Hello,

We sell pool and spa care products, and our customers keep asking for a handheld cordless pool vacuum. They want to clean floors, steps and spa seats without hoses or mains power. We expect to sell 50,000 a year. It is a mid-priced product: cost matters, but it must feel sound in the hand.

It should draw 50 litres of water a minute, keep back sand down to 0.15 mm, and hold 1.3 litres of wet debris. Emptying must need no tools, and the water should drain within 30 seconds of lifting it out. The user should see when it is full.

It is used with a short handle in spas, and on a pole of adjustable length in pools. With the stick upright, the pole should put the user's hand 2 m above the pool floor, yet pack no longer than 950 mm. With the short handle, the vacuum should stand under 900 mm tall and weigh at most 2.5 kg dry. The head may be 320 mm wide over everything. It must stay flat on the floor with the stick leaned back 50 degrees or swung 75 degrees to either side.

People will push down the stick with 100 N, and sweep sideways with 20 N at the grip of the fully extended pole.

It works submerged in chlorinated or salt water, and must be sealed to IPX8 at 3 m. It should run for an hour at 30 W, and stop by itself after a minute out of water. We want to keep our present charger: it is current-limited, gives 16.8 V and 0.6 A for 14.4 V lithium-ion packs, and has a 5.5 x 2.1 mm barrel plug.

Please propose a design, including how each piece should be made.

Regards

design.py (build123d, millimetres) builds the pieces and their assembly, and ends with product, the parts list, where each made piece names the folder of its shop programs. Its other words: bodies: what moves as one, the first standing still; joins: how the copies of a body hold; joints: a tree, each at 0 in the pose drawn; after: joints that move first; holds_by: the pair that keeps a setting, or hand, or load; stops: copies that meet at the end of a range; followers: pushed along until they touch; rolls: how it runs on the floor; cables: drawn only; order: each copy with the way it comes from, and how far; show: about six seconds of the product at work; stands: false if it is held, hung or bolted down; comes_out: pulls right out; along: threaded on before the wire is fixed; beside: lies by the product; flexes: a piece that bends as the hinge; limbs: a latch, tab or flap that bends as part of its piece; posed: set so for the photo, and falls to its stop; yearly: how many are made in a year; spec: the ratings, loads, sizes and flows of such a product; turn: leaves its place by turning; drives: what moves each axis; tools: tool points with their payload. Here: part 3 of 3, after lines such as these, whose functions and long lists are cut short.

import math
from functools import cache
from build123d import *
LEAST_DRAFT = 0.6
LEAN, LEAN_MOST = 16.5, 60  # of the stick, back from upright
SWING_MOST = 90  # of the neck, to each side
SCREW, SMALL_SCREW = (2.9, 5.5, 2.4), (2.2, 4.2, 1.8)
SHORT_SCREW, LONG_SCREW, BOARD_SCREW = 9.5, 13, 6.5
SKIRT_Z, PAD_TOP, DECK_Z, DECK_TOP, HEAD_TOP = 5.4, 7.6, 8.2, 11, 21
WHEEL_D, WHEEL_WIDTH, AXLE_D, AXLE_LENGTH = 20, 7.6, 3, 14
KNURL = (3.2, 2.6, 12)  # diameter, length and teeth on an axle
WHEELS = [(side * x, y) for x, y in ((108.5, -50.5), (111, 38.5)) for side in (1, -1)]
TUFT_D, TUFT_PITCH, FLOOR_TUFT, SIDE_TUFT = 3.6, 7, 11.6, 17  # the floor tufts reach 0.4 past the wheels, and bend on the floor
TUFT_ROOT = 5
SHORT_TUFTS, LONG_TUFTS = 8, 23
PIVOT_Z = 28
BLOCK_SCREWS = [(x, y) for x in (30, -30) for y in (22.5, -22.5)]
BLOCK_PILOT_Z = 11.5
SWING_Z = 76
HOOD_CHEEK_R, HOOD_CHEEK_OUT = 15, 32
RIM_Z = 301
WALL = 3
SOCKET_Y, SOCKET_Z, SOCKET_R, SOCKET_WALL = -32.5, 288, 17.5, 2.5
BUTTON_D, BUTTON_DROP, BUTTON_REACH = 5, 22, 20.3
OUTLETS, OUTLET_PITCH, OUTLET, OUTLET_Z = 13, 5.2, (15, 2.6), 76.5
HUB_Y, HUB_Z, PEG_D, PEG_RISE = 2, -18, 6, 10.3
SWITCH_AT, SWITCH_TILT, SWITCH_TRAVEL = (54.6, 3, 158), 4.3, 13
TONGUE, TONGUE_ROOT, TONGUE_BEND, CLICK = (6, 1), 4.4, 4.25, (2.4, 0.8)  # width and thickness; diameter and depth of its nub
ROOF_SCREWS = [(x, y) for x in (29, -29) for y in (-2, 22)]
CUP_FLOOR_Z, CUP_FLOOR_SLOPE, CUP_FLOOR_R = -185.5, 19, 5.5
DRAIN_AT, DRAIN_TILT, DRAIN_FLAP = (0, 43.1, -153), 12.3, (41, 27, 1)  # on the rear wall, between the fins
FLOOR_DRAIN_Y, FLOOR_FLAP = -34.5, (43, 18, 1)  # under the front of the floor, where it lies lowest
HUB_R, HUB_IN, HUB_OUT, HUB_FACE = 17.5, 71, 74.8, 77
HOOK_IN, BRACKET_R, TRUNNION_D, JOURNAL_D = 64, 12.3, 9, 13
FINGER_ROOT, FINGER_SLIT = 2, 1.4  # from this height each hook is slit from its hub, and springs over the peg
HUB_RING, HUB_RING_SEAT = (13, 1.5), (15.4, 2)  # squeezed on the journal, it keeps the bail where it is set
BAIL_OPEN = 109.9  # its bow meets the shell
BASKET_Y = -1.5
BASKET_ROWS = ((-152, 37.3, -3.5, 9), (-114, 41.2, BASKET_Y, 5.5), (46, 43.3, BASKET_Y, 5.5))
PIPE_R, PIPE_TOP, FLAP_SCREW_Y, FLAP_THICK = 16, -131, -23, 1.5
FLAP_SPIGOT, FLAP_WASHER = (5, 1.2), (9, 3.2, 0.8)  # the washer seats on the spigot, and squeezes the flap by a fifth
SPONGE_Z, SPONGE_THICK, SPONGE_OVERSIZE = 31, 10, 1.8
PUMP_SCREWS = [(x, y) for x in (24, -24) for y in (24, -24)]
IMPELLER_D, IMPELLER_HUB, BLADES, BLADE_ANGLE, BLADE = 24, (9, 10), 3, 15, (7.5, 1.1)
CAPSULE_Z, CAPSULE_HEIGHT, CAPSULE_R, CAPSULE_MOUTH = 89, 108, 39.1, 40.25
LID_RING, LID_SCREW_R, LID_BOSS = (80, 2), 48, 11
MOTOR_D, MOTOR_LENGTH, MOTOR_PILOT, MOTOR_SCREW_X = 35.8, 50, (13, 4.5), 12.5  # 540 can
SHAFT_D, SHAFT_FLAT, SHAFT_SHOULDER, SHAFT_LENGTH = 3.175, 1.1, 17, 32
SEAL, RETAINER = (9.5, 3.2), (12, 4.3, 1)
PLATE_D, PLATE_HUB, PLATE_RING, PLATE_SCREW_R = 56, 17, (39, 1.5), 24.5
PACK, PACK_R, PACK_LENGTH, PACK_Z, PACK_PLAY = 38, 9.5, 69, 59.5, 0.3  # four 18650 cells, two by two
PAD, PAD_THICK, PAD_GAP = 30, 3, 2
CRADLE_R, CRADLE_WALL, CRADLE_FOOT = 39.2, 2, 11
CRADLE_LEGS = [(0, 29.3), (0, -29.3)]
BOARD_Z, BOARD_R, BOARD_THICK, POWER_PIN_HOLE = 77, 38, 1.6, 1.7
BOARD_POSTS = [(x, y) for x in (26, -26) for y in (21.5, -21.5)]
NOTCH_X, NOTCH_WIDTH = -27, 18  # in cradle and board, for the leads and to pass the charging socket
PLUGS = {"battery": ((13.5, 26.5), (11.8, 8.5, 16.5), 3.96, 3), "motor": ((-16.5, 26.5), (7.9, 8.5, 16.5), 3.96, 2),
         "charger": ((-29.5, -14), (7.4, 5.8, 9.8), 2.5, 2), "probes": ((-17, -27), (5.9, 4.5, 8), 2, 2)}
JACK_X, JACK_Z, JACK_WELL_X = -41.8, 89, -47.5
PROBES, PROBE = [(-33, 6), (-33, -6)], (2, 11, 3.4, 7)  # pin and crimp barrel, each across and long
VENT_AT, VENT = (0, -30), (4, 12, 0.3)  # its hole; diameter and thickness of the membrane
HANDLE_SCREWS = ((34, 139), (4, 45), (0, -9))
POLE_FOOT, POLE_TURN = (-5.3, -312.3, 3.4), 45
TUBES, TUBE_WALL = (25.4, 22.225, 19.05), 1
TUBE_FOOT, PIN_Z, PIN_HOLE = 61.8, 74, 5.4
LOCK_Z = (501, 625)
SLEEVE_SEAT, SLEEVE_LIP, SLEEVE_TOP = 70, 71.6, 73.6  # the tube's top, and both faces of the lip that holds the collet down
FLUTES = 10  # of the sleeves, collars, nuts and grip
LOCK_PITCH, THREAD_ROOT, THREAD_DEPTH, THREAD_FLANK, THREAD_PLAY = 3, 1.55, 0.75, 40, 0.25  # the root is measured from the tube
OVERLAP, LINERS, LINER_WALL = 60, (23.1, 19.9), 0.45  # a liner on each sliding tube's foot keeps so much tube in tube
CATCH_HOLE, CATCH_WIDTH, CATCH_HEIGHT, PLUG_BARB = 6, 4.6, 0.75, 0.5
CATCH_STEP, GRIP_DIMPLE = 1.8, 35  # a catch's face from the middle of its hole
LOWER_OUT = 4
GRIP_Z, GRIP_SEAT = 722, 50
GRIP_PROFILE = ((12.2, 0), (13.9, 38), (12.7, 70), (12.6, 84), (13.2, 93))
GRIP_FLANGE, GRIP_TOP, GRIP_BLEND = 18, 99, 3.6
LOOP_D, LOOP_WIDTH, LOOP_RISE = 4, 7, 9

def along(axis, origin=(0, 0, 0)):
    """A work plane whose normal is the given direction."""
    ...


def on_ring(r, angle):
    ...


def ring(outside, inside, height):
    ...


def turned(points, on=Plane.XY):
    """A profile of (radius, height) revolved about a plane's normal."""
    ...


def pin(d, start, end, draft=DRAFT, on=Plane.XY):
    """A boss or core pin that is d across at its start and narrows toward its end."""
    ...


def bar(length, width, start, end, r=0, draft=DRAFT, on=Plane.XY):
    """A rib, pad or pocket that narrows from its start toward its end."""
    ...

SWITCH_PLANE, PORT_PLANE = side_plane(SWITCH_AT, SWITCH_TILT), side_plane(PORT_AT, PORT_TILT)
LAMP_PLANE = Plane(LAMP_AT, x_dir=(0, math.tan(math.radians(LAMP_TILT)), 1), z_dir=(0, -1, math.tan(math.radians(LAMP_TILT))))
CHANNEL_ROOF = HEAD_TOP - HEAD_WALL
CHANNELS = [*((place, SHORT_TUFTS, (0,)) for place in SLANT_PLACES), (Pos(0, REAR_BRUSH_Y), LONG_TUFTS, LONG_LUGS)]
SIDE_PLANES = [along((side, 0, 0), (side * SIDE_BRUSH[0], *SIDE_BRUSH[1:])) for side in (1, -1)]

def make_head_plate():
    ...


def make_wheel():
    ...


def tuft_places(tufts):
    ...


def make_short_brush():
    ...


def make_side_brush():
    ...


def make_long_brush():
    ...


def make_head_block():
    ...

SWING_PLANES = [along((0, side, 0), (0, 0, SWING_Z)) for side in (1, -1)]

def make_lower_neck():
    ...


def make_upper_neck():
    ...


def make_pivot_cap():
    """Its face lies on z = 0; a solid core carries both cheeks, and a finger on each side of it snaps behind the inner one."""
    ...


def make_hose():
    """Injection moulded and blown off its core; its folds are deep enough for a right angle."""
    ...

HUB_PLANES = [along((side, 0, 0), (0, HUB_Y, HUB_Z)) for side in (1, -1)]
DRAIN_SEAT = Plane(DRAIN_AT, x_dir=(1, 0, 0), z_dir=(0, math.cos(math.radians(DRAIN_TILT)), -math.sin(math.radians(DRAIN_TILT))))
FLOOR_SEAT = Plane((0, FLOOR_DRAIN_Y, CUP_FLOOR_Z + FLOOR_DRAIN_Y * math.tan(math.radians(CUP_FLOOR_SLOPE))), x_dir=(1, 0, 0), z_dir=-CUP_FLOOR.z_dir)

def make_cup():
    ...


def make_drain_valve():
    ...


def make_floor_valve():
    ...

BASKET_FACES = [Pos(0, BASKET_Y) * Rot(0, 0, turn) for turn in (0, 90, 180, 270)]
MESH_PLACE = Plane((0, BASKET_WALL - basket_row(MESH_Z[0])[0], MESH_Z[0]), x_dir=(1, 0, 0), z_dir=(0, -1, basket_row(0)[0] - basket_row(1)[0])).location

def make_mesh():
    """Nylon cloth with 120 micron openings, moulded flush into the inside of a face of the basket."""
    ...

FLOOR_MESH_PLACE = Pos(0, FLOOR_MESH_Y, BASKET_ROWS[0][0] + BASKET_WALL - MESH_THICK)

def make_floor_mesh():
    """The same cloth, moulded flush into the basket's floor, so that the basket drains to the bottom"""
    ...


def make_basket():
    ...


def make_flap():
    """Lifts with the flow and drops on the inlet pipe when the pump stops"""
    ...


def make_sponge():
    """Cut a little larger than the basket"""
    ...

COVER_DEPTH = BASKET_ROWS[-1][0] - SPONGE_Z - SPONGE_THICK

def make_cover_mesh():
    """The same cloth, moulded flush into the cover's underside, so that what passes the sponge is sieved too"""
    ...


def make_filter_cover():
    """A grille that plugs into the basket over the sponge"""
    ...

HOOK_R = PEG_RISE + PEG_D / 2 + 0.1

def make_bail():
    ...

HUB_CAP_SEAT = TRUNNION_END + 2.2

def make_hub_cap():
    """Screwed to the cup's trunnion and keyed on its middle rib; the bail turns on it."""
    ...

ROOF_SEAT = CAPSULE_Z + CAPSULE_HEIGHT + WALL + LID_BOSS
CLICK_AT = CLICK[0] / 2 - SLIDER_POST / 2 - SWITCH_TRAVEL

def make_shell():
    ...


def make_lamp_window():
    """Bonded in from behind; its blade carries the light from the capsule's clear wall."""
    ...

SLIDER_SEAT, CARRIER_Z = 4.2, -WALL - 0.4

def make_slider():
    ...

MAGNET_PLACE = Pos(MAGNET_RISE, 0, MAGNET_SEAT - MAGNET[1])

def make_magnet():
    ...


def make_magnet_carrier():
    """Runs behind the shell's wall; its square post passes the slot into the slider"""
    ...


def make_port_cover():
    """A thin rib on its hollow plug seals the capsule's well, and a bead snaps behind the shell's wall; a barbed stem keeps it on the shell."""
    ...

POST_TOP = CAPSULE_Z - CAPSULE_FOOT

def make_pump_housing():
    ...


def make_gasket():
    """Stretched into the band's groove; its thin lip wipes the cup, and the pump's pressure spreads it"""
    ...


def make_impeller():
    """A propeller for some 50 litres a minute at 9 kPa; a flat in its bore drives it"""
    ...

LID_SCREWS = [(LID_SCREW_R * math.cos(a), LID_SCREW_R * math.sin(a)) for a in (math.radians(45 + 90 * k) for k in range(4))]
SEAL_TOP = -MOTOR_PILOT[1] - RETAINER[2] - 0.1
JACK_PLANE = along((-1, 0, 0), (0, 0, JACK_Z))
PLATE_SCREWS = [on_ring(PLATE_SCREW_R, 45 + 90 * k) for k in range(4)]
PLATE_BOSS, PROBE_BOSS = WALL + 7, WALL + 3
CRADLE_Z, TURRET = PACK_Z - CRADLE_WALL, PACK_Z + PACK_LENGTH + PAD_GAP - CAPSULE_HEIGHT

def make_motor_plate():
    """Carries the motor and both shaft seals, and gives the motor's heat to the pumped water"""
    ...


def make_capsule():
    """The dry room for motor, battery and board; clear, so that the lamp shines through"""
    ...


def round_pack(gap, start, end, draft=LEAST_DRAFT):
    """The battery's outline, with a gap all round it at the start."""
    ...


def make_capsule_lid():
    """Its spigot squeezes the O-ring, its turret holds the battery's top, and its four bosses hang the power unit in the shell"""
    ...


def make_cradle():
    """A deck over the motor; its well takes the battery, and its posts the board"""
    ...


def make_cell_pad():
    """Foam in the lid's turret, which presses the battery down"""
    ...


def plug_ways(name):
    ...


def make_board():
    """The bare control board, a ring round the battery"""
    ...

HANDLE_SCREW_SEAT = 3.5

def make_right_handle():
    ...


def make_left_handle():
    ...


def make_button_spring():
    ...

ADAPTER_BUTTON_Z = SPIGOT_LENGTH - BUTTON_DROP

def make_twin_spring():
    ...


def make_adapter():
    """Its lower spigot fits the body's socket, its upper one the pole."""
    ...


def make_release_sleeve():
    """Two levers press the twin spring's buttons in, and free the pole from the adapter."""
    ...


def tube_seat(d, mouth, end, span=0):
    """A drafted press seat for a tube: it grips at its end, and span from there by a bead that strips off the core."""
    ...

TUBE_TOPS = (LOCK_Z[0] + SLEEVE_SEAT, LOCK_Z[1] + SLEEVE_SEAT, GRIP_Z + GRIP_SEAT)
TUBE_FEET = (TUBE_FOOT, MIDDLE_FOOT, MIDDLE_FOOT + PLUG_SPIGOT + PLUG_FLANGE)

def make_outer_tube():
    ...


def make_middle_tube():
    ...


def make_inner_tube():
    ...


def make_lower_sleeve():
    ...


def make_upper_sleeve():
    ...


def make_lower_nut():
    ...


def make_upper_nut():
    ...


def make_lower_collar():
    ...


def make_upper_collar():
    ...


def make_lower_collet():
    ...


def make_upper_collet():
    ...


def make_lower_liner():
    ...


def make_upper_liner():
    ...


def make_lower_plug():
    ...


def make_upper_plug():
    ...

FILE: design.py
def make_grip():
    loop = GRIP_FLANGE - LOOP_D / 2 - 0.5
    with BuildPart() as grip:
        with BuildSketch(Plane.XZ):
            with BuildLine():
                ThreePointArc(*GRIP_PROFILE[:3])
                ThreePointArc(*GRIP_PROFILE[2:])
                RadiusArc(GRIP_PROFILE[-1], (GRIP_FLANGE - 1.4, GRIP_TOP - 2.7), GRIP_BLEND)
                Polyline((GRIP_FLANGE - 1.4, GRIP_TOP - 2.7), (GRIP_FLANGE, GRIP_TOP - 2.6), (GRIP_FLANGE, GRIP_TOP - 0.6), (0, GRIP_TOP + 0.2), (0, 0), GRIP_PROFILE[0])
            make_face()
        revolve(axis=Axis.Z)
        with PolarLocations(GRIP_PROFILE[1][0] + 4.7, FLUTES, 180 / FLUTES):
            add(turned([(0, 5), (5.9, 5), (5, GRIP_PROFILE[1][1]), (5.2, 66), (0, 66)]), mode=Mode.SUBTRACT)
        with BuildLine(Plane.XZ) as path:
            Line((loop, GRIP_TOP - 1), (loop, GRIP_TOP + LOOP_RISE))
            ThreePointArc((loop, GRIP_TOP + LOOP_RISE), (0, GRIP_TOP + LOOP_RISE + loop), (-loop, GRIP_TOP + LOOP_RISE))
            Line((-loop, GRIP_TOP + LOOP_RISE), (-loop, GRIP_TOP - 1))
        with BuildSketch(Plane((loop, 0, GRIP_TOP - 1))):
            Ellipse(LOOP_D / 2, LOOP_WIDTH / 2)
        sweep(path=path.wire())
        add(tube_seat(TUBES[2], 0, GRIP_SEAT), mode=Mode.SUBTRACT)
        # Two low cones click into the tube's cross hole
        r, foot = TUBES[2] / 2, CATCH_HOLE / 2 - 0.05
        for side in (1, -1):
            add(turned([(0, r + 1), (foot, r + 1), (foot, r + 0.1), (foot - 0.6, r - 0.4), (0, r - 0.4)], along((side, 0, 0), (0, 0, GRIP_DIMPLE))))
        add(pin(TUBES[2] - 1.1, GRIP_SEAT, GRIP_TOP - 1.5, LEAST_DRAFT), mode=Mode.SUBTRACT)
    return grip.part


# Bought parts

def pan_screw(size, length, point=True):
    d, head, height = size
    tip = [(0.1 * d, -length), (d / 2, 0.8 * d - length)] if point else [(0.38 * d, -length), (d / 2, 0.12 * d - length)]
    with BuildPart() as screw:
        add(turned([(0, -length), *tip, (d / 2, 0), (head / 2, 0), (head / 2, 0.55 * height), (0.33 * head, height), (0, height)]))
        with Locations(Rot(0, 0, 0), Rot(0, 0, 90)):
            add(bar(0.55 * head, 0.22 * d, height, 0.45 * height, draft=0), mode=Mode.SUBTRACT)
    return screw.part


def make_screw():
    return pan_screw(SCREW, SHORT_SCREW)


def make_long_screw():
    return pan_screw(SCREW, LONG_SCREW)


def make_small_screw():
    return pan_screw(SMALL_SCREW, BOARD_SCREW)


def make_motor_screw():
    return pan_screw((3, 5.6, 2.4), 8, point=False)


def dowel(d, length):
    edge = d / 10
    return turned([(0, 0), (d / 2 - edge, 0), (d / 2, edge), (d / 2, length - edge), (d / 2 - edge, length), (0, length)])


def make_axle():
    """A straight knurl at its outer end bites into the arch."""
    d, length, teeth = KNURL
    with BuildPart() as axle:
        add(dowel(AXLE_D, AXLE_LENGTH))
        with BuildSketch(Plane.XY.offset(AXLE_LENGTH - 0.3)):
            Polygon(*(on_ring(AXLE_D / 2 - 0.1 if k % 2 else d / 2, k * 180 / teeth) for k in range(2 * teeth)), align=None)
        extrude(amount=-length)
    return axle.part


def o_ring(bore, cord):
    with BuildPart() as part:
        Torus((bore + cord) / 2, cord / 2)
    return part.part


def make_impeller_nut():
    with BuildPart() as nut:
        with BuildSketch():
            RegularPolygon(2.75, 6, major_radius=False)
        extrude(amount=2.4)
        add(pin(5.4, 2.4, 4, 0))
        add(pin(3, 0, 4, 0), mode=Mode.SUBTRACT)
    return nut.part


def make_shaft_seal():
    r, (d, height) = SHAFT_D / 2, SEAL
    return turned([(r - 0.08, 0.5), (r + 0.6, 0.3), (r + 0.9, height - 1), (d / 2 - 1, height - 1), (d / 2 - 1, 0), (d / 2, 0), (d / 2, height), (r + 0.3, height)])


MOTOR_TAB_X, MOTOR_TAB_TOP = 11.8, MOTOR_LENGTH + 6


def make_motor():
    """Its face lies on z = 0 and its shaft points down."""
    r, (pilot, step) = MOTOR_D / 2, MOTOR_PILOT
    with BuildPart() as motor:
        add(turned([(0, -step), (pilot / 2, -step), (pilot / 2, 0), (r - 0.9, 0), (r, 0.9), (r, MOTOR_LENGTH - 7), (r - 0.5, MOTOR_LENGTH - 7), (r - 0.5, MOTOR_LENGTH), (pilot / 2, MOTOR_LENGTH),
                    (pilot / 2, MOTOR_LENGTH + 3), (0, MOTOR_LENGTH + 3)]))
        add(pin(SHAFT_D + 0.04, -step, MOTOR_LENGTH + 1, 0), mode=Mode.SUBTRACT)
        with Locations((MOTOR_TAB_X, 0), (-MOTOR_TAB_X, 0)):
            add(bar(0.5, 3.6, MOTOR_LENGTH, MOTOR_TAB_TOP, draft=0))
        with Locations((MOTOR_SCREW_X, 0), (-MOTOR_SCREW_X, 0)):
            add(pin(3, 0, 6, 0), mode=Mode.SUBTRACT)
        with Locations((0, r), (0, -r)):
            add(bar(12, 4, 6, 18, draft=0), mode=Mode.SUBTRACT)
    return motor.part


IMPELLER_FOOT = -SHAFT_SHOULDER - IMPELLER_HUB[1]


def make_motor_shaft():
    r = SHAFT_D / 2
    with BuildPart() as shaft:
        add(turned([(0, MOTOR_LENGTH + 0.8), (r, MOTOR_LENGTH + 0.8), (r, IMPELLER_FOOT + 0.4), (1.5, IMPELLER_FOOT + 0.4), (1.5, 0.3 - SHAFT_LENGTH), (1.2, -SHAFT_LENGTH), (0, -SHAFT_LENGTH)]))
        with Locations((SHAFT_FLAT + 1, 0)):
            add(bar(2, 4, -SHAFT_SHOULDER, -SHAFT_LENGTH, draft=0), mode=Mode.SUBTRACT)
    return shaft.part


def make_pack():
    with BuildPart() as pack:
        add(round_pack(0, 0, PACK_LENGTH, 0))
        chamfer(pack.edges().filter_by(Plane.XY), 1)
    return pack.part


def make_probe():
    """Its barrel stands on z = 0, and its pin points down."""
    d, length, barrel, height = PROBE
    return turned([(0, -length), (d / 2 - 0.3, -length), (d / 2, 0.3 - length), (d / 2, 0), (barrel / 2, 0), (barrel / 2, height), (0.6, height), (0.6, height - 4), (0, height - 4)])


def tuft(length):
    return turned([(0, -TUFT_ROOT), (TUFT_D / 2 - 0.05, -TUFT_ROOT), (TUFT_D / 2 + 0.04, 0), (TUFT_D / 2, length), (0, length)])


def make_jack():
    return turned([(0, -13), (3.25, -13), (3.25, -8), (4, -8), (4, 0), (5, 0), (5, 2), (2.85, 2), (2.85, -7), (1, -7), (1, 0.5), (0, 0.5)])


def plug(name):
    length, width, height = PLUGS[name][1]
    with BuildPart() as part:
        add(bar(length, width, 0, 0.7 * height, draft=0))
        add(bar(length - 1, width - 1.6, 0.7 * height, height, draft=0))
    return part.part


# Where the pieces stand

STICK = Pos(0, 0, PIVOT_Z) * Rot(-LEAN, 0, 0)
BODY = STICK * Pos(0, 0, RIM_Z)
CAPSULE = BODY * Pos(0, 0, CAPSULE_Z)
LID = CAPSULE * Pos(0, 0, CAPSULE_HEIGHT)
HANDLE = BODY * Pos(0, SOCKET_Y, SOCKET_Z)
SWITCH = BODY * SWITCH_PLANE.location * Pos(-SWITCH_TRAVEL / 2, 0, 0)
POLE = Pos(POLE_FOOT) * Rot(-LEAN, 0, 0) * Rot(0, 0, POLE_TURN)
LOCKS = [POLE * Pos(0, 0, z) for z in LOCK_Z]
OVER = Rot(180, 0, 0)
BOARD_TOP = BOARD_Z + BOARD_THICK
AXLE_PLACES = [along((math.copysign(1, x), 0, 0), (x, y, WHEEL_D / 2)).location for x, y in WHEELS]
PLUG_PLACES = {name: CAPSULE * Pos(*plug_size[0], BOARD_TOP) for name, plug_size in PLUGS.items()}
FLOOR_BRUSHES = [(place * Pos(0, 0, CHANNEL_ROOF) * OVER, tufts) for place, tufts, _ in CHANNELS]
FLOOR_TUFTS = [place * spot for place, tufts in FLOOR_BRUSHES for spot in tuft_places(tufts)]
SIDE_TUFTS = [on.location * spot for on in SIDE_PLANES for spot in tuft_places(SHORT_TUFTS)]

if __name__ == "__main__":
    wheel, axle, short_brush, side_brush, mesh = make_wheel(), make_axle(), make_short_brush(), make_side_brush(), make_mesh()
    screw, long_screw, small_screw, motor_screw = make_screw(), make_long_screw(), make_small_screw(), make_motor_screw()
    pivot_cap, hub_cap, button, seal = make_pivot_cap(), make_hub_cap(), make_button_spring(), make_shaft_seal()
    floor_tuft, side_tuft, probe, washer, hub_ring = tuft(FLOOR_TUFT), tuft(SIDE_TUFT), make_probe(), ring(7, 3.2, 1), o_ring(*HUB_RING)
    assembly = Compound(children=[
        Location() * make_head_plate(),  # Head plate-1
        Location() * make_head_block(),  # Head block-1
        *[Pos(x, y, BLOCK_PILOT_Z - 2) * OVER * screw for x, y in BLOCK_SCREWS],  # Block screw
        *[place * wheel for place in AXLE_PLACES],  # Wheel
        *[place * Pos(0, 0, 0.5 - AXLE_LENGTH / 2) * axle for place in AXLE_PLACES],  # Axle
        *[place * short_brush for place, _ in FLOOR_BRUSHES[:2]],  # Short brush
        *[on.location * side_brush for on in SIDE_PLANES],  # Side brush
        FLOOR_BRUSHES[2][0] * make_long_brush(),  # Long brush-1
        *[place * floor_tuft for place in FLOOR_TUFTS],  # Floor tuft
        *[place * side_tuft for place in SIDE_TUFTS],  # Side tuft
        STICK * make_lower_neck(),  # Lower neck-1
        STICK * make_hose(),  # Hose-1
        STICK * make_upper_neck(),  # Upper neck-1
        *[STICK * on.offset(HOOD_CHEEK_OUT).location * pivot_cap for on in SWING_PLANES],  # Pivot cap
        BODY * make_cup(),  # Cup-1
        BODY * make_drain_valve(),  # Drain valve-1
        BODY * make_floor_valve(),  # Floor valve-1
        BODY * make_basket(),  # Filter basket-1
        *[BODY * face * MESH_PLACE * mesh for face in BASKET_FACES],  # Filter mesh
        BODY * FLOOR_MESH_PLACE * make_floor_mesh(),  # Floor mesh-1
        BODY * Pos(0, 0, PIPE_TOP) * make_flap(),  # Inlet flap-1
        BODY * Pos(0, FLAP_SCREW_Y, PIPE_TOP + FLAP_SPIGOT[1]) * ring(*FLAP_WASHER),  # Flap washer-1
        BODY * Pos(0, FLAP_SCREW_Y, PIPE_TOP + FLAP_SPIGOT[1] + FLAP_WASHER[2]) * screw,  # Flap screw-1
        BODY * Pos(0, BASKET_Y, SPONGE_Z) * make_sponge(),  # Filter sponge-1
        BODY * Pos(0, BASKET_Y, BASKET_ROWS[-1][0]) * make_filter_cover(),  # Filter cover-1
        BODY * Pos(0, BASKET_Y, BASKET_ROWS[-1][0] - COVER_DEPTH) * make_cover_mesh(),  # Cover mesh-1
        BODY * Pos(0, HUB_Y, HUB_Z) * make_bail(),  # Bail-1
        *[BODY * on.offset(HUB_OUT - HUB_RING_SEAT[1] / 2).location * hub_ring for on in HUB_PLANES],  # Hub ring
        *[BODY * on.location * hub_cap for on in HUB_PLANES],  # Hub cap
        *[BODY * on.offset(HUB_CAP_SEAT).location * screw for on in HUB_PLANES],  # Hub screw
        BODY * make_shell(),  # Shell-1
        BODY * LAMP_PLANE.location * make_lamp_window(),  # Lamp window-1
        BODY * make_port_cover(),  # Port cover-1
        SWITCH * make_slider(),  # Slider-1
        SWITCH * make_magnet_carrier(),  # Magnet carrier-1
        SWITCH * MAGNET_PLACE * make_magnet(),  # Magnet-1
        SWITCH * Pos(0, 0, SLIDER_SEAT) * small_screw,  # Slider screw-1
        *[BODY * Pos(x, y, ROOF_SEAT + 2.5) * long_screw for x, y in ROOF_SCREWS],  # Roof screw
        BODY * make_pump_housing(),  # Pump housing-1
        BODY * make_gasket(),  # Cup gasket-1
        *[BODY * Pos(x, y, POST_TOP - 2.5) * OVER * long_screw for x, y in PUMP_SCREWS],  # Pump screw
        CAPSULE * make_capsule(),  # Capsule-1
        *[CAPSULE * Pos(x, y, PROBE_BOSS) * probe for x, y in PROBES],  # Water probe
        CAPSULE * make_motor_plate(),  # Motor plate-1
        CAPSULE * Pos(0, 0, 0.38 * PLATE_RING[1]) * o_ring(*PLATE_RING),  # Plate ring-1
        *[CAPSULE * Pos(x, y, -WALL) * OVER * screw for x, y in PLATE_SCREWS],  # Plate screw
        *[CAPSULE * Pos(0, 0, SEAL_TOP - k * SEAL[1]) * seal for k in (2, 1)],  # Shaft seal
        CAPSULE * Pos(0, 0, SEAL_TOP) * ring(*RETAINER),  # Seal retainer-1
        CAPSULE * make_motor(),  # Motor-1
        CAPSULE * make_motor_shaft(),  # Motor shaft-1
        *[CAPSULE * Pos(x, 0, -WALL - 1) * washer for x in (MOTOR_SCREW_X, -MOTOR_SCREW_X)],  # Sealing washer
        *[CAPSULE * Pos(x, 0, -WALL - 1) * OVER * motor_screw for x in (MOTOR_SCREW_X, -MOTOR_SCREW_X)],  # Motor screw
        CAPSULE * Pos(0, 0, -SHAFT_SHOULDER) * make_impeller(),  # Impeller-1
        CAPSULE * Pos(0, 0, IMPELLER_FOOT) * OVER * make_impeller_nut(),  # Impeller nut-1
        CAPSULE * make_cradle(),  # Cell cradle-1
        *[CAPSULE * Pos(x, y, CRADLE_FOOT + 2) * screw for x, y in CRADLE_LEGS],  # Cradle screw
        CAPSULE * Pos(0, 0, PACK_Z) * make_pack(),  # Battery-1
        CAPSULE * Pos(0, 0, BOARD_Z) * make_board(),  # Control board-1
        *[CAPSULE * Pos(x, y, BOARD_TOP) * small_screw for x, y in BOARD_POSTS],  # Board screw
        PLUG_PLACES["battery"] * plug("battery"),  # Battery plug-1
        PLUG_PLACES["motor"] * plug("motor"),  # Motor plug-1
        PLUG_PLACES["charger"] * plug("charger"),  # Plug-1
        PLUG_PLACES["probes"] * plug("probes"),  # Probe plug-1
        CAPSULE * JACK_PLANE.offset(-JACK_X).location * make_jack(),  # Charging socket-1

        LID * Pos(0, 0, -1.4) * o_ring(*LID_RING),  # Lid ring-1
        LID * make_capsule_lid(),  # Capsule lid-1
        LID * Pos(0, 0, TURRET - PAD_THICK) * make_cell_pad(),  # Cell pad-1
        LID * Pos(*VENT_AT, WALL) * pin(VENT[1], 0, VENT[2], 0),  # Vent membrane-1
        *[LID * Pos(x, y, WALL) * long_screw for x, y in LID_SCREWS],  # Lid screw
        HANDLE * make_right_handle(),  # Right handle-1
        HANDLE * make_left_handle(),  # Left handle-1
        *[HANDLE * along((-1, 0, 0), (-HANDLE_SCREW_SEAT, y, z)).location * long_screw for y, z in HANDLE_SCREWS],  # Handle screw
        HANDLE * Pos(0, 0, -BUTTON_DROP) * Rot(0, 0, -90) * button,  # Button spring-1
        POLE * make_adapter(),  # Adapter-1
        POLE * Pos(0, 0, ADAPTER_BUTTON_Z) * Rot(0, 0, 180) * button,  # Button spring-2
        POLE * Pos(0, 0, PIN_Z) * make_twin_spring(),  # Twin spring-1
        POLE * make_release_sleeve(),  # Release sleeve-1
        POLE * Pos(0, 0, TUBE_FEET[0]) * make_outer_tube(),  # Outer tube-1
        LOCKS[0] * make_lower_sleeve(),  # Lower sleeve-1
        LOCKS[0] * make_lower_collet(),  # Lower collet-1
        LOCKS[0] * make_lower_nut(),  # Lower nut-1
        LOCKS[0] * make_lower_collar(),  # Lower collar-1
        POLE * Pos(0, 0, TUBE_FEET[1]) * make_middle_tube(),  # Middle tube-1
        POLE * Pos(0, 0, TUBE_FEET[1]) * make_lower_liner(),  # Lower liner-1
        POLE * Pos(0, 0, TUBE_FEET[1]) * make_lower_plug(),  # Lower plug-1
        LOCKS[1] * make_upper_sleeve(),  # Upper sleeve-1
        LOCKS[1] * make_upper_collet(),  # Upper collet-1
        LOCKS[1] * make_upper_nut(),  # Upper nut-1
        LOCKS[1] * make_upper_collar(),  # Upper collar-1
        POLE * Pos(0, 0, TUBE_FEET[2]) * make_inner_tube(),  # Inner tube-1
        POLE * Pos(0, 0, TUBE_FEET[2]) * make_upper_liner(),  # Upper liner-1
        POLE * Pos(0, 0, TUBE_FEET[2]) * make_upper_plug(),  # Upper plug-1
        POLE * Pos(0, 0, GRIP_Z) * make_grip(),  # Pole grip-1
    ])


def at(frame, *point):
    return [round(v, 4) for v in (frame * Pos(*point)).position]


def way(frame, *direction):
    return [round(v, 6) for v in ((frame * Pos(*direction)).position - frame.position).normalized()]


def move(frame, direction, length):
    return [length * v for v in way(frame, *direction)]


def copies(name, count):
    return [f"{name}-{k + 1}" for k in range(count)]


def made(name, material, finish, **more):
    return {name: {"folder": name.lower().replace(" ", "_"), "material": material, "finish": finish, **more}}


def thread(male, d, pitch, start, end, x=0):
    return {"male": male, "d": d, "pitch": pitch, "from": [x, 0, start], "to": [x, 0, end]}


def put(names, frame, direction, travel):
    return {"put": [names] if isinstance(names, str) else names, "from": way(frame, *direction), "travel": travel}


def screwed_on(name):
    return {**put(name, POLE, UP, 60), "lead": LOCK_PITCH, "at": at(POLE, 0, 0, 0)}


def wire(d, colour, *points):
    """A lead inside the capsule, through (point, direction) pairs."""
    return {"d": d, "finish": f"{colour} plastic", "through": [["body", at(CAPSULE, *p), way(CAPSULE, *v)] for p, v in points]}


def into_plug(name, pole):
    """The end of a lead, down into one way of a plug."""
    return (*plug_ways(name)[pole], BOARD_TOP + PLUGS[name][1][2]), DOWN


def over_to(start, end, top):
    """An arch from a lead's upright run over to its plug."""
    (x, y, _), (to_x, to_y, _) = start, end[0]
    return [(start, UP), (((x + to_x) / 2, (y + to_y) / 2, top), (to_x - x, to_y - y, 0)), end]


def leads():
    power, signal, loop = 1.8, 1, CAPSULE_HEIGHT - 4
    # The battery's lead comes round from its side, and is plugged in while the lid is off
    for pole, (d, colour) in enumerate(((power, "red"), (signal, "yellow"), (power, "black"))):
        end, z = into_plug("battery", pole), loop - 2
        yield wire(d, colour, ((PACK / 2, -3 * pole - 3, z), (1, 1.4, 0)), ((23 + 2.6 * pole, 8, z), REAR), ((end[0][0] + 5, end[0][1] - 5, z), (-1, 1, 0)), end)
    # The motor's leads leave its tabs under the cradle's deck, and rise through the notch
    low = MOTOR_LENGTH + 2
    starts = ([((MOTOR_TAB_X, 1.8, low), REAR), ((0, 13, low), LEFT), ((-26, 10, low), (-1, -0.4, 0))], [((-MOTOR_TAB_X, 0, low), LEFT), ((-23, 4.5, low), (-1, 0.4, 0))])
    for pole, colour in enumerate(("red", "black")):
        x = NOTCH_X - 5.5 + 3 * pole
        yield wire(power, colour, *starts[pole], ((x, 7, PACK_Z), UP), *over_to((x, 7, loop - 10), into_plug("motor", pole), loop))
    for pole, colour in enumerate(("red", "black")):
        y = 3 * pole - 1.5
        yield wire(signal, colour, ((JACK_X + 13, y, JACK_Z), RIGHT), *over_to((JACK_X + 17.5, y, JACK_Z + 4.5), into_plug("charger", 1 - pole), loop - 5 + 1.5 * pole))
    # The probes' leads rise through the notch too
    for pole, (x, y) in enumerate(PROBES):
        riser = (x - 2 + 2 * pole, -6.5)
        yield wire(signal, "white", ((x, y, PROBE_BOSS + PROBE[3]), UP), ((*riser, MOTOR_LENGTH), UP), *over_to((*riser, loop - 10), into_plug("probes", pole), loop + 1))


PALE, YELLOW, BLACK, WHITE = "#c9d6d2 plastic", "#e6d332 plastic", "black plastic", "white plastic"
POM, ALUMINIUM, WORLD = "acetal (POM)", "aluminium 6063-T6", Location()
UP, DOWN, LEFT, RIGHT, FRONT, REAR = (0, 0, 1), (0, 0, -1), (-1, 0, 0), (1, 0, 0), (0, -1, 0), (0, 1, 0)
STAINLESS = {"material": "stainless steel 316", "finish": "stainless steel"}
MOTOR = "brushed DC motor 540, 14.4 V, 30 W in and 20 W out at 14000 rpm, long stainless shaft with flat and M3 end"
SLIDES = (TUBE_TOPS[0] - TUBE_FEET[1] - OVERLAP, TUBE_TOPS[1] - TUBE_FEET[2] - OVERLAP)
LOOSE = 270  # degrees that free a collet
LOCK_NAMES = ("Lower", "Upper")
POLE_COPIES = [f"{name}-1" for name in ("Adapter", "Twin spring", "Release sleeve", "Outer tube", "Middle tube", "Inner tube", "Pole grip")] + ["Button spring-2"]
POLE_COPIES += [f"{lock} {name}-1" for lock in LOCK_NAMES for name in ("sleeve", "collet", "nut", "collar", "liner", "plug")]
PLUG_KINDS = {"Battery plug": "JST VH, 3 ways, 10 A", "Motor plug": "JST VH, 2 ways, 10 A", "Plug": "JST XH, 2 ways, 3 A", "Probe plug": "JST PH, 2 ways, 2 A"}
FLOOR_TUFT_COPIES, SIDE_TUFT_COPIES = copies("Floor tuft", len(FLOOR_TUFTS)), copies("Side tuft", len(SIDE_TUFTS))
TUFTS = {"Short brush-1": FLOOR_TUFT_COPIES[:SHORT_TUFTS], "Short brush-2": FLOOR_TUFT_COPIES[SHORT_TUFTS:2 * SHORT_TUFTS], "Long brush-1": FLOOR_TUFT_COPIES[2 * SHORT_TUFTS:],
         "Side brush-1": SIDE_TUFT_COPIES[:SHORT_TUFTS], "Side brush-2": SIDE_TUFT_COPIES[SHORT_TUFTS:]}
BRUSH_FACES = {"Side brush-1": RIGHT, "Side brush-2": LEFT}

product = {
    "name": "Cordless stick pool vacuum with telescopic pole",
    "yearly": 50000,
    "pieces": {
        **made("Head plate", "ABS", BLACK), **made("Head block", "ABS", PALE), **made("Wheel", POM, WHITE),
        **made("Short brush", "TPE", "black rubber"), **made("Side brush", "TPE", "black rubber"), **made("Long brush", "TPE", "black rubber"),
        **made("Lower neck", "ABS", PALE), **made("Upper neck", "ABS", PALE), **made("Pivot cap", POM, YELLOW),
        **made("Hose", "TPU", "clear", flexible=True),
        **made("Cup", "PC", "clear"), **made("Drain valve", "silicone", "clear"), **made("Floor valve", "silicone", "clear"), **made("Filter basket", "ABS", BLACK),
        **made("Filter mesh", "fabric", "#c4c4c6 plastic"), **made("Floor mesh", "fabric", "#c4c4c6 plastic"), **made("Cover mesh", "fabric", "#c4c4c6 plastic"), **made("Inlet flap", "silicone", "grey rubber"),
        **made("Filter sponge", "foam", "white foam"), **made("Filter cover", "PP", BLACK),
        **made("Bail", POM, YELLOW), **made("Hub cap", "ABS", YELLOW),
        **made("Shell", "ABS", PALE), **made("Lamp window", "PC", "#2aa9c9 plastic"), **made("Port cover", "silicone", "#d2d2d2 rubber"),
        **made("Slider", POM, YELLOW), **made("Magnet carrier", POM, WHITE),
        **made("Pump housing", "ABS", BLACK), **made("Cup gasket", "silicone", "black rubber"), **made("Impeller", "PP-GF30", BLACK),
        **made("Capsule", "PC V0", "clear"), **made("Capsule lid", "ABS V0", BLACK), **made("Cell cradle", "PC-ABS V0", BLACK),
        **made("Cell pad", "foam", "black foam"), **made("Motor plate", "aluminium 6061-T6", "dark grey aluminium"), **made("Control board", "FR4", "green"),
        **made("Right handle", "ABS", PALE), **made("Left handle", "ABS", PALE),
        **made("Button spring", POM, YELLOW, flexible=True), **made("Twin spring", POM, YELLOW, flexible=True),
        **made("Adapter", "PP-GF30", PALE), **made("Release sleeve", "PP", PALE), **made("Pole grip", "PP", PALE),
        **made("Outer tube", ALUMINIUM, "aluminium"), **made("Middle tube", ALUMINIUM, "aluminium"), **made("Inner tube", ALUMINIUM, "aluminium"),
        **{name: piece for lock in LOCK_NAMES for name, piece in {
            **made(f"{lock} sleeve", "PP", PALE), **made(f"{lock} nut", "PP", PALE), **made(f"{lock} collar", "PP", YELLOW),
            **made(f"{lock} collet", POM, WHITE, flexible=True), **made(f"{lock} liner", POM, WHITE, set=True), **made(f"{lock} plug", POM, WHITE)}.items()},
        **{f"{name} screw": {"bought": "TAPPING 2.9x9.5", **STAINLESS} for name in ("Block", "Flap", "Hub", "Plate", "Cradle")},
        **{f"{name} screw": {"bought": "TAPPING 2.9x13", **STAINLESS} for name in ("Roof", "Pump", "Lid", "Handle")},
        **{f"{name} screw": {"bought": "TAPPING 2.2x6.5", **STAINLESS} for name in ("Slider", "Board")},
        # The motor screws have a locking patch, which is not drawn
        "Motor screw": {"bought": "ISO7045 M3x8", **STAINLESS},
        "Impeller nut": {"bought": "ISO10511 M3", **STAINLESS},
        "Axle": {"bought": "knurled pin 3 x 14, straight knurl at one end", "grams": 0.8, **STAINLESS},
        "Water probe": {"bought": "level electrode 2 x 11 with crimp barrel for 26 AWG", "grams": 0.7, **STAINLESS},
        # Each tuft is folded and stapled into its hole; the staples are not drawn
        **{f"{name} tuft": {"bought": f"tuft of nylon bristles, 0.15 filament, trimmed to {length}", "material": "nylon bristle", "finish": BLACK, "grams": 0.15}
           for name, length in (("Floor", FLOOR_TUFT), ("Side", SIDE_TUFT))},
        "Flap washer": {"bought": "large washer ISO7093 M3, 9 x 0.8", "grams": 0.35, **STAINLESS},
        "Seal retainer": {"bought": "large washer ISO7093 M4, 12 x 1", "grams": 0.8, **STAINLESS},
        "Sealing washer": {"bought": "bonded sealing washer M3, 3.2 x 7 x 1, EPDM", "material": "rubber EPDM", "finish": "black rubber", "grams": 0.2},
        "Shaft seal": {"bought": "rotary shaft seal 3.175 x 9.5 x 3.2, FKM, greased", "material": "rubber FKM", "finish": "black rubber", "grams": 0.4},
        "Lid ring": {"bought": "ORING 80x2", "material": "rubber EPDM"},
        "Plate ring": {"bought": "ORING 39x1.5", "material": "rubber EPDM"},
        "Hub ring": {"bought": "ORING 13x1.5", "material": "rubber EPDM"},
        "Magnet": {"bought": "samarium cobalt disc magnet 10 x 3, which needs no coat in water", "material": "samarium cobalt", "finish": "steel", "grams": 2},
        "Battery": {"bought": "wrapped lithium-ion pack, four 18650 cells in series, 14.4 V 2550 mAh, with 8 A protection, balancer, thermistor and plug lead", "material": "PVC", "finish": "blue plastic", "grams": 195},
        "Vent membrane": {"bought": "self-adhesive ePTFE vent 12 on a polyester backing, IP68", "material": "PET", "finish": WHITE, "grams": 0.05},
        "Charging socket": {"bought": "sealed DC socket 5.5 x 2.1 for potting, 24 V 2 A", "material": "brass", "finish": "nickel", "grams": 3},
        **{name: {"bought": f"keyed plug with header, {kind}", "material": "PA6", "finish": WHITE, "grams": 1} for name, kind in PLUG_KINDS.items()},
        "Motor": {"bought": MOTOR, "material": "steel", "finish": "zinc steel", "grams": 155, "threads": [thread(False, 3, 0.5, 0, 4, x) for x in (MOTOR_SCREW_X, -MOTOR_SCREW_X)]},
        "Motor shaft": {"bought": MOTOR, **STAINLESS, "grams": 5, "threads": [thread(True, 3, 0.5, IMPELLER_FOOT + 0.4, -SHAFT_LENGTH)]},
    },
    "bodies": {
        "head": ["Head plate-1"],
        **{f"wheel {k + 1}": [f"Wheel-{k + 1}"] for k in range(len(WHEELS))},
        "neck": ["Lower neck-1", "Hose-1", *copies("Pivot cap", 2)],
        "cup": ["Upper neck-1", "Cup-1", "Drain valve-1", "Floor valve-1", "Filter basket-1", *copies("Filter mesh", 4), "Floor mesh-1", "Inlet flap-1", "Flap washer-1", "Flap screw-1", "Filter sponge-1", "Filter cover-1", "Cover mesh-1",
                *copies("Hub ring", 2), *copies("Hub cap", 2), *copies("Hub screw", 2)],
        "bail": ["Bail-1"],
        "body": ["Shell-1", "Lamp window-1", "Port cover-1", *copies("Roof screw", 4), "Pump housing-1", "Cup gasket-1", *copies("Pump screw", 4), "Capsule-1", *copies("Shaft seal", 2), "Seal retainer-1",
                 "Motor plate-1", "Plate ring-1", *copies("Plate screw", 4), "Motor-1", *copies("Sealing washer", 2), *copies("Motor screw", 2), "Cell pad-1", "Battery-1", "Cell cradle-1",
                 *copies("Cradle screw", 2), "Control board-1", *copies("Board screw", 4), *(f"{name}-1" for name in PLUG_KINDS), "Vent membrane-1", "Charging socket-1", "Lid ring-1", "Capsule lid-1",
                 *copies("Water probe", 2), *copies("Lid screw", 4), "Right handle-1", "Left handle-1", *copies("Handle screw", 3), "Button spring-1"],
        "impeller": ["Motor shaft-1", "Impeller-1", "Impeller nut-1"],
        "switch": ["Slider-1", "Magnet carrier-1", "Magnet-1", "Slider screw-1"],
        "lower lock": ["Lower nut-1", "Lower collar-1"],
        "middle tube": ["Middle tube-1", "Lower liner-1", "Lower plug-1", "Upper sleeve-1", "Upper collet-1"],
        "upper lock": ["Upper nut-1", "Upper collar-1"],
        "inner tube": ["Inner tube-1", "Upper liner-1", "Upper plug-1", "Pole grip-1"],
    },
    "joins": [
        *[[name, "Head plate-1", "press"] for name in copies("Axle", 4)],
        *[[name, "Head plate-1", "snap"] for name in (*copies("Short brush", 2), *copies("Side brush", 2), "Long brush-1")],
        *[[name, strip, "press"] for strip, names in TUFTS.items() for name in names],
        ["Hose-1", "Lower neck-1", "glue"], ["Hose-1", "Upper neck-1", "glue"],
        *[[name, "Lower neck-1", "snap"] for name in copies("Pivot cap", 2)],
        ["Upper neck-1", "Cup-1", "snap"], ["Drain valve-1", "Cup-1", "snap"], ["Floor valve-1", "Cup-1", "snap"], ["Filter basket-1", "Cup-1", "press"], ["Filter cover-1", "Filter basket-1", "press"],
        ["Filter sponge-1", "Filter basket-1", "press"],
        *[["Filter basket-1", name, "overmould"] for name in (*copies("Filter mesh", 4), "Floor mesh-1")], ["Filter cover-1", "Cover mesh-1", "overmould"],
        ["Lamp window-1", "Shell-1", "glue"], ["Port cover-1", "Shell-1", "snap"], ["Magnet carrier-1", "Magnet-1", "overmould"], ["Cup gasket-1", "Pump housing-1", "press"],
        *[[name, "Motor plate-1", "press"] for name in copies("Shaft seal", 2)], ["Charging socket-1", "Capsule-1", "glue"],
        *[[name, "Capsule-1", "glue"] for name in copies("Water probe", 2)],
        ["Cell pad-1", "Capsule lid-1", "glue"], ["Vent membrane-1", "Capsule lid-1", "glue"], *[[f"{name}-1", "Control board-1", "solder"] for name in PLUG_KINDS],
        ["Button spring-1", "Shell-1", "snap"], ["Button spring-2", "Adapter-1", "snap"], ["Twin spring-1", "Adapter-1", "snap"], ["Twin spring-1", "Outer tube-1", "snap"],
        # Sleeves, plugs and grip are also pressed on their tubes; the grip's catches are cones, not square hooks
        ["Release sleeve-1", "Outer tube-1", "snap"], ["Lower sleeve-1", "Outer tube-1", "snap"], ["Lower collar-1", "Lower nut-1", "press"], ["Lower plug-1", "Middle tube-1", "snap"],
        ["Upper sleeve-1", "Middle tube-1", "snap"], ["Upper collar-1", "Upper nut-1", "press"], ["Upper plug-1", "Inner tube-1", "snap"], ["Pole grip-1", "Inner tube-1", "snap"],
        ["Lower collet-1", "Lower sleeve-1", "snap"], ["Upper collet-1", "Upper sleeve-1", "snap"], ["Lower liner-1", "Middle tube-1", "stake"], ["Upper liner-1", "Inner tube-1", "stake"],
    ],
    "joints": [
        *[{"name": f"wheel {k + 1}", "type": "hinge", "on": "head", "moves": f"wheel {k + 1}", "at": [x, y, WHEEL_D / 2], "axis": RIGHT} for k, (x, y) in enumerate(WHEELS)],
        {"name": "lean", "type": "hinge", "on": "head", "moves": "neck", "at": at(STICK, 0, 0, 0), "axis": LEFT, "range": [-LEAN, LEAN_MOST - LEAN], "holds_by": "hand", "posed": True},
        {"name": "swing", "type": "hinge", "on": "neck", "moves": "cup", "at": at(STICK, 0, 0, SWING_Z), "axis": way(STICK, *REAR), "range": [-SWING_MOST, SWING_MOST], "holds_by": "hand", "flexes": "Hose-1"},
        {"name": "bail", "type": "hinge", "on": "cup", "moves": "bail", "at": at(BODY, 0, HUB_Y, HUB_Z), "axis": LEFT, "range": [0, BAIL_OPEN], "holds_by": ["Hub ring-1", "Bail-1"]},
        {"name": "cup off", "type": "slide", "on": "cup", "moves": "body", "at": at(BODY, 0, 0, 0), "axis": way(BODY, *UP), "range": [0, 100], "after": {"bail": 70}, "comes_out": True, "holds_by": "hand"},
        {"name": "impeller", "type": "hinge", "on": "body", "moves": "impeller", "at": at(CAPSULE, 0, 0, 0), "axis": way(CAPSULE, *DOWN)},
        {"name": "switch", "type": "slide", "on": "body", "moves": "switch", "at": at(SWITCH, 0, 0, 0), "axis": way(SWITCH, *RIGHT), "range": [0, SWITCH_TRAVEL], "holds_by": ["Magnet carrier-1", "Shell-1"]},
        # Each nut also tightens some way past 0, and unscrews beyond its range along the tube
        {"name": "lower lock", "type": "screw", "on": "head", "moves": "lower lock", "at": at(LOCKS[0], 0, 0, SLEEVE_SEAT), "axis": way(POLE, *UP), "pitch": LOCK_PITCH, "range": [0, LOOSE]},
        {"name": "lower slide", "type": "turn-slide", "on": "head", "moves": "middle tube", "at": at(LOCKS[0], 0, 0, SLEEVE_SEAT), "axis": way(POLE, *UP), "range": [-LOWER_OUT, SLIDES[0]],
         "after": {"lower lock": LOOSE}, "holds_by": ["Lower collet-1", "Middle tube-1"]},
        {"name": "upper lock", "type": "screw", "on": "middle tube", "moves": "upper lock", "at": at(LOCKS[1], 0, 0, SLEEVE_SEAT), "axis": way(POLE, *UP), "pitch": LOCK_PITCH, "range": [0, LOOSE]},
        {"name": "upper slide", "type": "turn-slide", "on": "middle tube", "moves": "inner tube", "at": at(LOCKS[1], 0, 0, SLEEVE_SEAT), "axis": way(POLE, *UP), "range": [0, SLIDES[1]],
         "after": {"upper lock": LOOSE}, "holds_by": ["Upper collet-1", "Inner tube-1"]},
    ],
    "stops": [
        {"joint": "lean", "at": -LEAN, "between": ["Lower neck-1", "Head block-1"]}, {"joint": "lean", "at": LEAN_MOST - LEAN, "between": ["Lower neck-1", "Head plate-1"]},
        *[{"joint": "swing", "at": angle, "between": ["Upper neck-1", "Lower neck-1"]} for angle in (-SWING_MOST, SWING_MOST)],
        {"joint": "bail", "at": 0, "between": ["Bail-1", "Cup-1"]}, {"joint": "bail", "at": BAIL_OPEN, "between": ["Bail-1", "Shell-1"]},
        {"joint": "cup off", "at": 0, "between": ["Shell-1", "Cup-1"]},
        *[{"joint": "switch", "at": travel, "between": ["Magnet carrier-1", "Shell-1"]} for travel in (0, SWITCH_TRAVEL)],
        {"joint": "lower slide.slide", "at": -LOWER_OUT, "between": ["Lower plug-1", "Adapter-1"]}, {"joint": "lower slide.slide", "at": SLIDES[0], "between": ["Lower liner-1", "Lower collet-1"]},
        {"joint": "upper slide.slide", "at": 0, "between": ["Upper plug-1", "Lower plug-1"]}, {"joint": "upper slide.slide", "at": SLIDES[1], "between": ["Upper liner-1", "Upper collet-1"]},
    ],
    "limbs": [
        {"name": "flap", "of": "Inlet flap-1", "box": [[-20, -PIPE_R - 2.5, -1], [20, 20, 3]], "at": at(BODY, 0, -PIPE_R - 2.5, PIPE_TOP + FLAP_THICK), "axis": RIGHT, "range": [0, 60]},
        {"name": "drain", "of": "Drain valve-1", "box": [[-25, 30, DRAIN_AT[2] - 20], [25, 55, DRAIN_AT[2] + 6]], "at": at(BODY * DRAIN_SEAT.location, 0, -6, DRAIN_FLAP[2]), "axis": RIGHT, "range": [0, 45]},
        {"name": "floor drain", "of": "Floor valve-1", "box": [[-25, -50, CUP_FLOOR_Z - 30], [25, FLOOR_DRAIN_Y + 3.8, CUP_FLOOR_Z]], "at": at(BODY * FLOOR_SEAT.location, 0, -4, FLOOR_FLAP[2]), "axis": RIGHT, "range": [0, 45]},
        {"name": "click", "of": "Magnet carrier-1", "box": [[CLICK_AT - 3, -TONGUE[0] / 2 - 0.5, -6], [-TONGUE_ROOT - 0.2, TONGUE[0] / 2 + 0.5, 0]], "at": at(SWITCH, -TONGUE_ROOT - 0.2, 0, CARRIER_Z - TONGUE[1] / 2),
         "axis": way(SWITCH, *FRONT), "range": [0, 5]},
        *[{"name": name, "of": "Bail-1", "box": [[low, -7, FINGER_ROOT], [high, HUB_R + 1, HUB_R + 1]], "at": at(BODY, 0, HUB_Y + (HOOK_R + HUB_R) / 2, HUB_Z + FINGER_ROOT), "axis": LEFT, "range": [0, 2.9]}
          for name, low, high in (("right hook", HOOK_IN - 1, HUB_IN - 0.6), ("left hook", 0.6 - HUB_IN, 1 - HOOK_IN))],
    ],
    "followers": [
        {"joint": "click", "between": ["click", "Shell-1"], "toward": -1},
        *[{"joint": name, "between": [name, "Shell-1"], "toward": -1} for name in ("right hook", "left hook")],
    ],
    "drives": [{"joint": "impeller", "by": ["Motor-1", "Motor shaft-1"], "rated": 0.014, "peak": 0.022, "speed": 14000 * 6}],
    "tools": [{"on": "Filter basket-1", "at": at(BODY, 0, 0, -60), "payload_kg": 1.3}],
    "rolls": {"along": FRONT, "wheels": [[f"wheel {k + 1}", f"Wheel-{k + 1}"] for k in range(len(WHEELS))]},
    # Rails: the battery gives 14.4 V and 2.1 A, 3 A at the peak, through its own protection (20 AWG, J1, with its thermistor's lead) and a 5 A fuse;
    # the board's regulator gives 5 V and 20 mA to the controller, sensor and lamp.
    # Motor: 30 W in and 20 W at the shaft; transistor Q1 with shunt and flywheel diode, two 20 AWG leads on J2.
    # Charging: 16.8 V and 0.6 A from the kit's current-limited charger, by the socket, two 26 AWG leads on J3, a 1 A fuse and the switch Q2, Q3.
    # Switch: the slider's magnet before the Hall sensor on the board. Water probes: two 26 AWG leads on J4.
    # The controller is to hold the motor to 14.4 V and 3 A, and to stop it on switch-off, stall, charging or 60 s out of water;
    # it is to charge only from under 17.3 V, and between 0 and 45 C. Its program is no part of this design.
    "cables": list(leads()),
    "order": [
        {"put": ["Head plate-1"]},
        put(copies("Wheel", 4), WORLD, DOWN, 25),
        put(["Axle-1", "Axle-3"], WORLD, RIGHT, 20), put(["Axle-2", "Axle-4"], WORLD, LEFT, 20),
        *[step for strip, names in TUFTS.items() for step in (
            {"group": strip.lower(), "steps": [{"put": [strip]}, put(names, WORLD, BRUSH_FACES.get(strip, DOWN), 8)]}, put(f"@{strip.lower()}", WORLD, BRUSH_FACES.get(strip, DOWN), 20))],
        put("Lower neck-1", STICK, UP, 30),
        {"put": ["Head block-1"], "path": [[0, 0, 32], [0, -90, 0]]},
        put(copies("Block screw", 4), WORLD, DOWN, 25),
        put("Hose-1", STICK, UP, 60), put("Upper neck-1", STICK, UP, 60),
        put("Pivot cap-1", STICK, REAR, 20), put("Pivot cap-2", STICK, FRONT, 20),
        {"group": "cup", "steps": [
            {"put": ["Cup-1"]}, put("Drain valve-1", BODY, REAR, 15), put("Floor valve-1", BODY, DOWN, 15),
            {"group": "filter", "steps": [
                {"put": [*copies("Filter mesh", 4), "Floor mesh-1"]}, put("Filter basket-1", BODY, DOWN, 210),
                put("Inlet flap-1", BODY, UP, 180), put("Flap washer-1", BODY, UP, 180), put("Flap screw-1", BODY, UP, 180), put("Filter sponge-1", BODY, UP, 30),
                {"group": "cover", "steps": [{"put": ["Cover mesh-1"]}, put("Filter cover-1", BODY, UP, 10)]}, put("@cover", BODY, UP, 20)]},
            put("@filter", BODY, UP, 190)]},
        put("@cup", BODY, UP, 60),
        {"group": "body", "steps": [
            {"put": ["Shell-1"]},
            {"put": ["Lamp window-1"], "path": [move(BODY * LAMP_PLANE.location, DOWN, 10), move(BODY, DOWN, 200)]},
            {"group": "carrier", "steps": [{"put": ["Magnet-1"]}, put("Magnet carrier-1", SWITCH, UP, 10)]},
            {"put": ["@carrier"], "path": [move(SWITCH, DOWN, 12), move(BODY, DOWN, 200)]},
            put("Slider-1", SWITCH, UP, 15), put("Slider screw-1", SWITCH, UP, 15),
            {"group": "power unit", "steps": [
                {"put": ["Capsule-1"]}, put(copies("Water probe", 2), BODY, UP, 120), put("Charging socket-1", BODY, LEFT, 25), put("Plate ring-1", BODY, DOWN, 20),
                {"group": "drive", "steps": [
                    {"put": ["Motor plate-1"]}, put("Shaft seal-1", BODY, UP, 20), put("Shaft seal-2", BODY, UP, 20), put("Seal retainer-1", BODY, UP, 20),
                    put(["Motor-1", "Motor shaft-1"], BODY, UP, 40), put(copies("Sealing washer", 2), BODY, DOWN, 40), put(copies("Motor screw", 2), BODY, DOWN, 40),
                    put("Impeller-1", BODY, DOWN, 25), put("Impeller nut-1", BODY, DOWN, 15)]},
                put("@drive", BODY, DOWN, 80), put(copies("Plate screw", 4), BODY, DOWN, 40),
                put("Cell cradle-1", BODY, UP, 120), put(copies("Cradle screw", 2), BODY, UP, 120),
                {"group": "board", "steps": [{"put": ["Control board-1"]}, put([f"{name}-1" for name in PLUG_KINDS], BODY, UP, 15)]},
                put("@board", BODY, UP, 45), put(copies("Board screw", 4), BODY, UP, 45), put("Battery-1", BODY, UP, 60),
                put("Lid ring-1", BODY, UP, 30),
                {"group": "lid", "steps": [{"put": ["Capsule lid-1"]}, put("Cell pad-1", BODY, DOWN, 35), put("Vent membrane-1", BODY, UP, 30)]},
                put("@lid", BODY, UP, 35), put(copies("Lid screw", 4), BODY, UP, 20),
                put("Pump housing-1", BODY, DOWN, 40), put(copies("Pump screw", 4), BODY, DOWN, 140), put("Cup gasket-1", BODY, DOWN, 30)]},
            put("@power unit", BODY, DOWN, 240), put(copies("Roof screw", 4), BODY, UP, 50), put("Port cover-1", BODY, LEFT, 15)]},
        put("@body", BODY, UP, 110),
        {"put": ["Bail-1"], "turn": {"at": at(BODY, 0, HUB_Y, HUB_Z), "axis": LEFT, "angle": 90}, "path": [move(BODY, DOWN, 35), move(BODY, FRONT, 120)]},
        *[put(f"Hub {piece}-{k}", BODY, side, 15) for k, side in ((1, RIGHT), (2, LEFT)) for piece in ("ring", "cap", "screw")],
        {"group": "handle", "steps": [
            {"put": ["Right handle-1"]}, put("Button spring-1", BODY, LEFT, 20), put("Left handle-1", BODY, LEFT, 25), put(copies("Handle screw", 3), BODY, LEFT, 30)]},
        put("@handle", BODY, UP, 70),
        {"group": "pole", "steps": [
            {"put": ["Outer tube-1"]}, put("Release sleeve-1", POLE, DOWN, 55), put("Lower sleeve-1", POLE, UP, 80), put("Lower collet-1", POLE, UP, 25),
            {"group": "lower lock", "steps": [{"put": ["Lower nut-1"]}, put("Lower collar-1", POLE, DOWN, 45)]},
            screwed_on("@lower lock"), {"group": "middle tube", "steps": [{"put": ["Middle tube-1"]}, put("Lower liner-1", POLE, DOWN, 70)]},
            put("@middle tube", POLE, DOWN, 640), put("Upper sleeve-1", POLE, UP, 80), put("Upper collet-1", POLE, UP, 25),
            {"group": "upper lock", "steps": [{"put": ["Upper nut-1"]}, put("Upper collar-1", POLE, DOWN, 45)]},
            screwed_on("@upper lock"), {"group": "inner tube", "steps": [{"put": ["Inner tube-1"]}, put("Upper liner-1", POLE, DOWN, 70), put("Upper plug-1", POLE, DOWN, 20)]},
            put("@inner tube", POLE, DOWN, 720), put("Lower plug-1", POLE, DOWN, 90), put("Pole grip-1", POLE, UP, 100),
            {"group": "adapter", "steps": [{"put": ["Adapter-1"]}, put("Twin spring-1", POLE, UP, 70), put("Button spring-2", POLE, DOWN, 45)]},
            put("@adapter", POLE, DOWN, 55)]},
        put("@pole", POLE, UP, 50),
    ],
    "show": [
        {"move": {"switch": SWITCH_TRAVEL}, "seconds": 0.4}, {"light": True, "seconds": 0.2},
        {"move": {"lean": 30, "roll": 150, "impeller": 2160}, "seconds": 1.4},
        {"move": {"swing": 35, "roll": 50, "impeller": 4320}, "seconds": 1},
        {"move": {"swing": -35, "roll": 150, "impeller": 6480}, "seconds": 1.2},
        {"move": {"swing": 0, "lean": 0, "roll": 0, "impeller": 8640}, "seconds": 1},
        {"move": {"switch": 0}, "seconds": 0.3},
        {"move": {"bail": 70, "lower lock": LOOSE}, "seconds": 0.6},
        {"move": {"cup off": 100, "lower slide.slide": 150}, "seconds": 0.8},
    ],
    "stands": False,
    "beside": POLE_COPIES,
    # The loads are a hard push down the stick and a sweep across the pole; the neck swings freely, and is not made for levering against a jammed head.
    # The rating is IPX8, and holds for the capsule; the shell floods
    "spec": {"grams": 2250, "volts": 14.4, "watts": 30, "ip": 68, "run_hours": 1,
             "loads": [{"on": "Shell-1", "newtons": 100, "way": way(BODY, *DOWN), "at": at(HANDLE, 0, 0, 0)},
                       {"on": "Pole grip-1", "newtons": 20, "way": way(POLE, *REAR), "at": at(POLE, 0, 0, GRIP_Z + GRIP_SEAT)}],
             "flows": [{"of": "water", "bar": 0.1, "in": [0, 0, DECK_Z], "out": at(BODY, 54, 0, OUTLET_Z), "open": {"flap": 60}, "bore": 2}]},
}
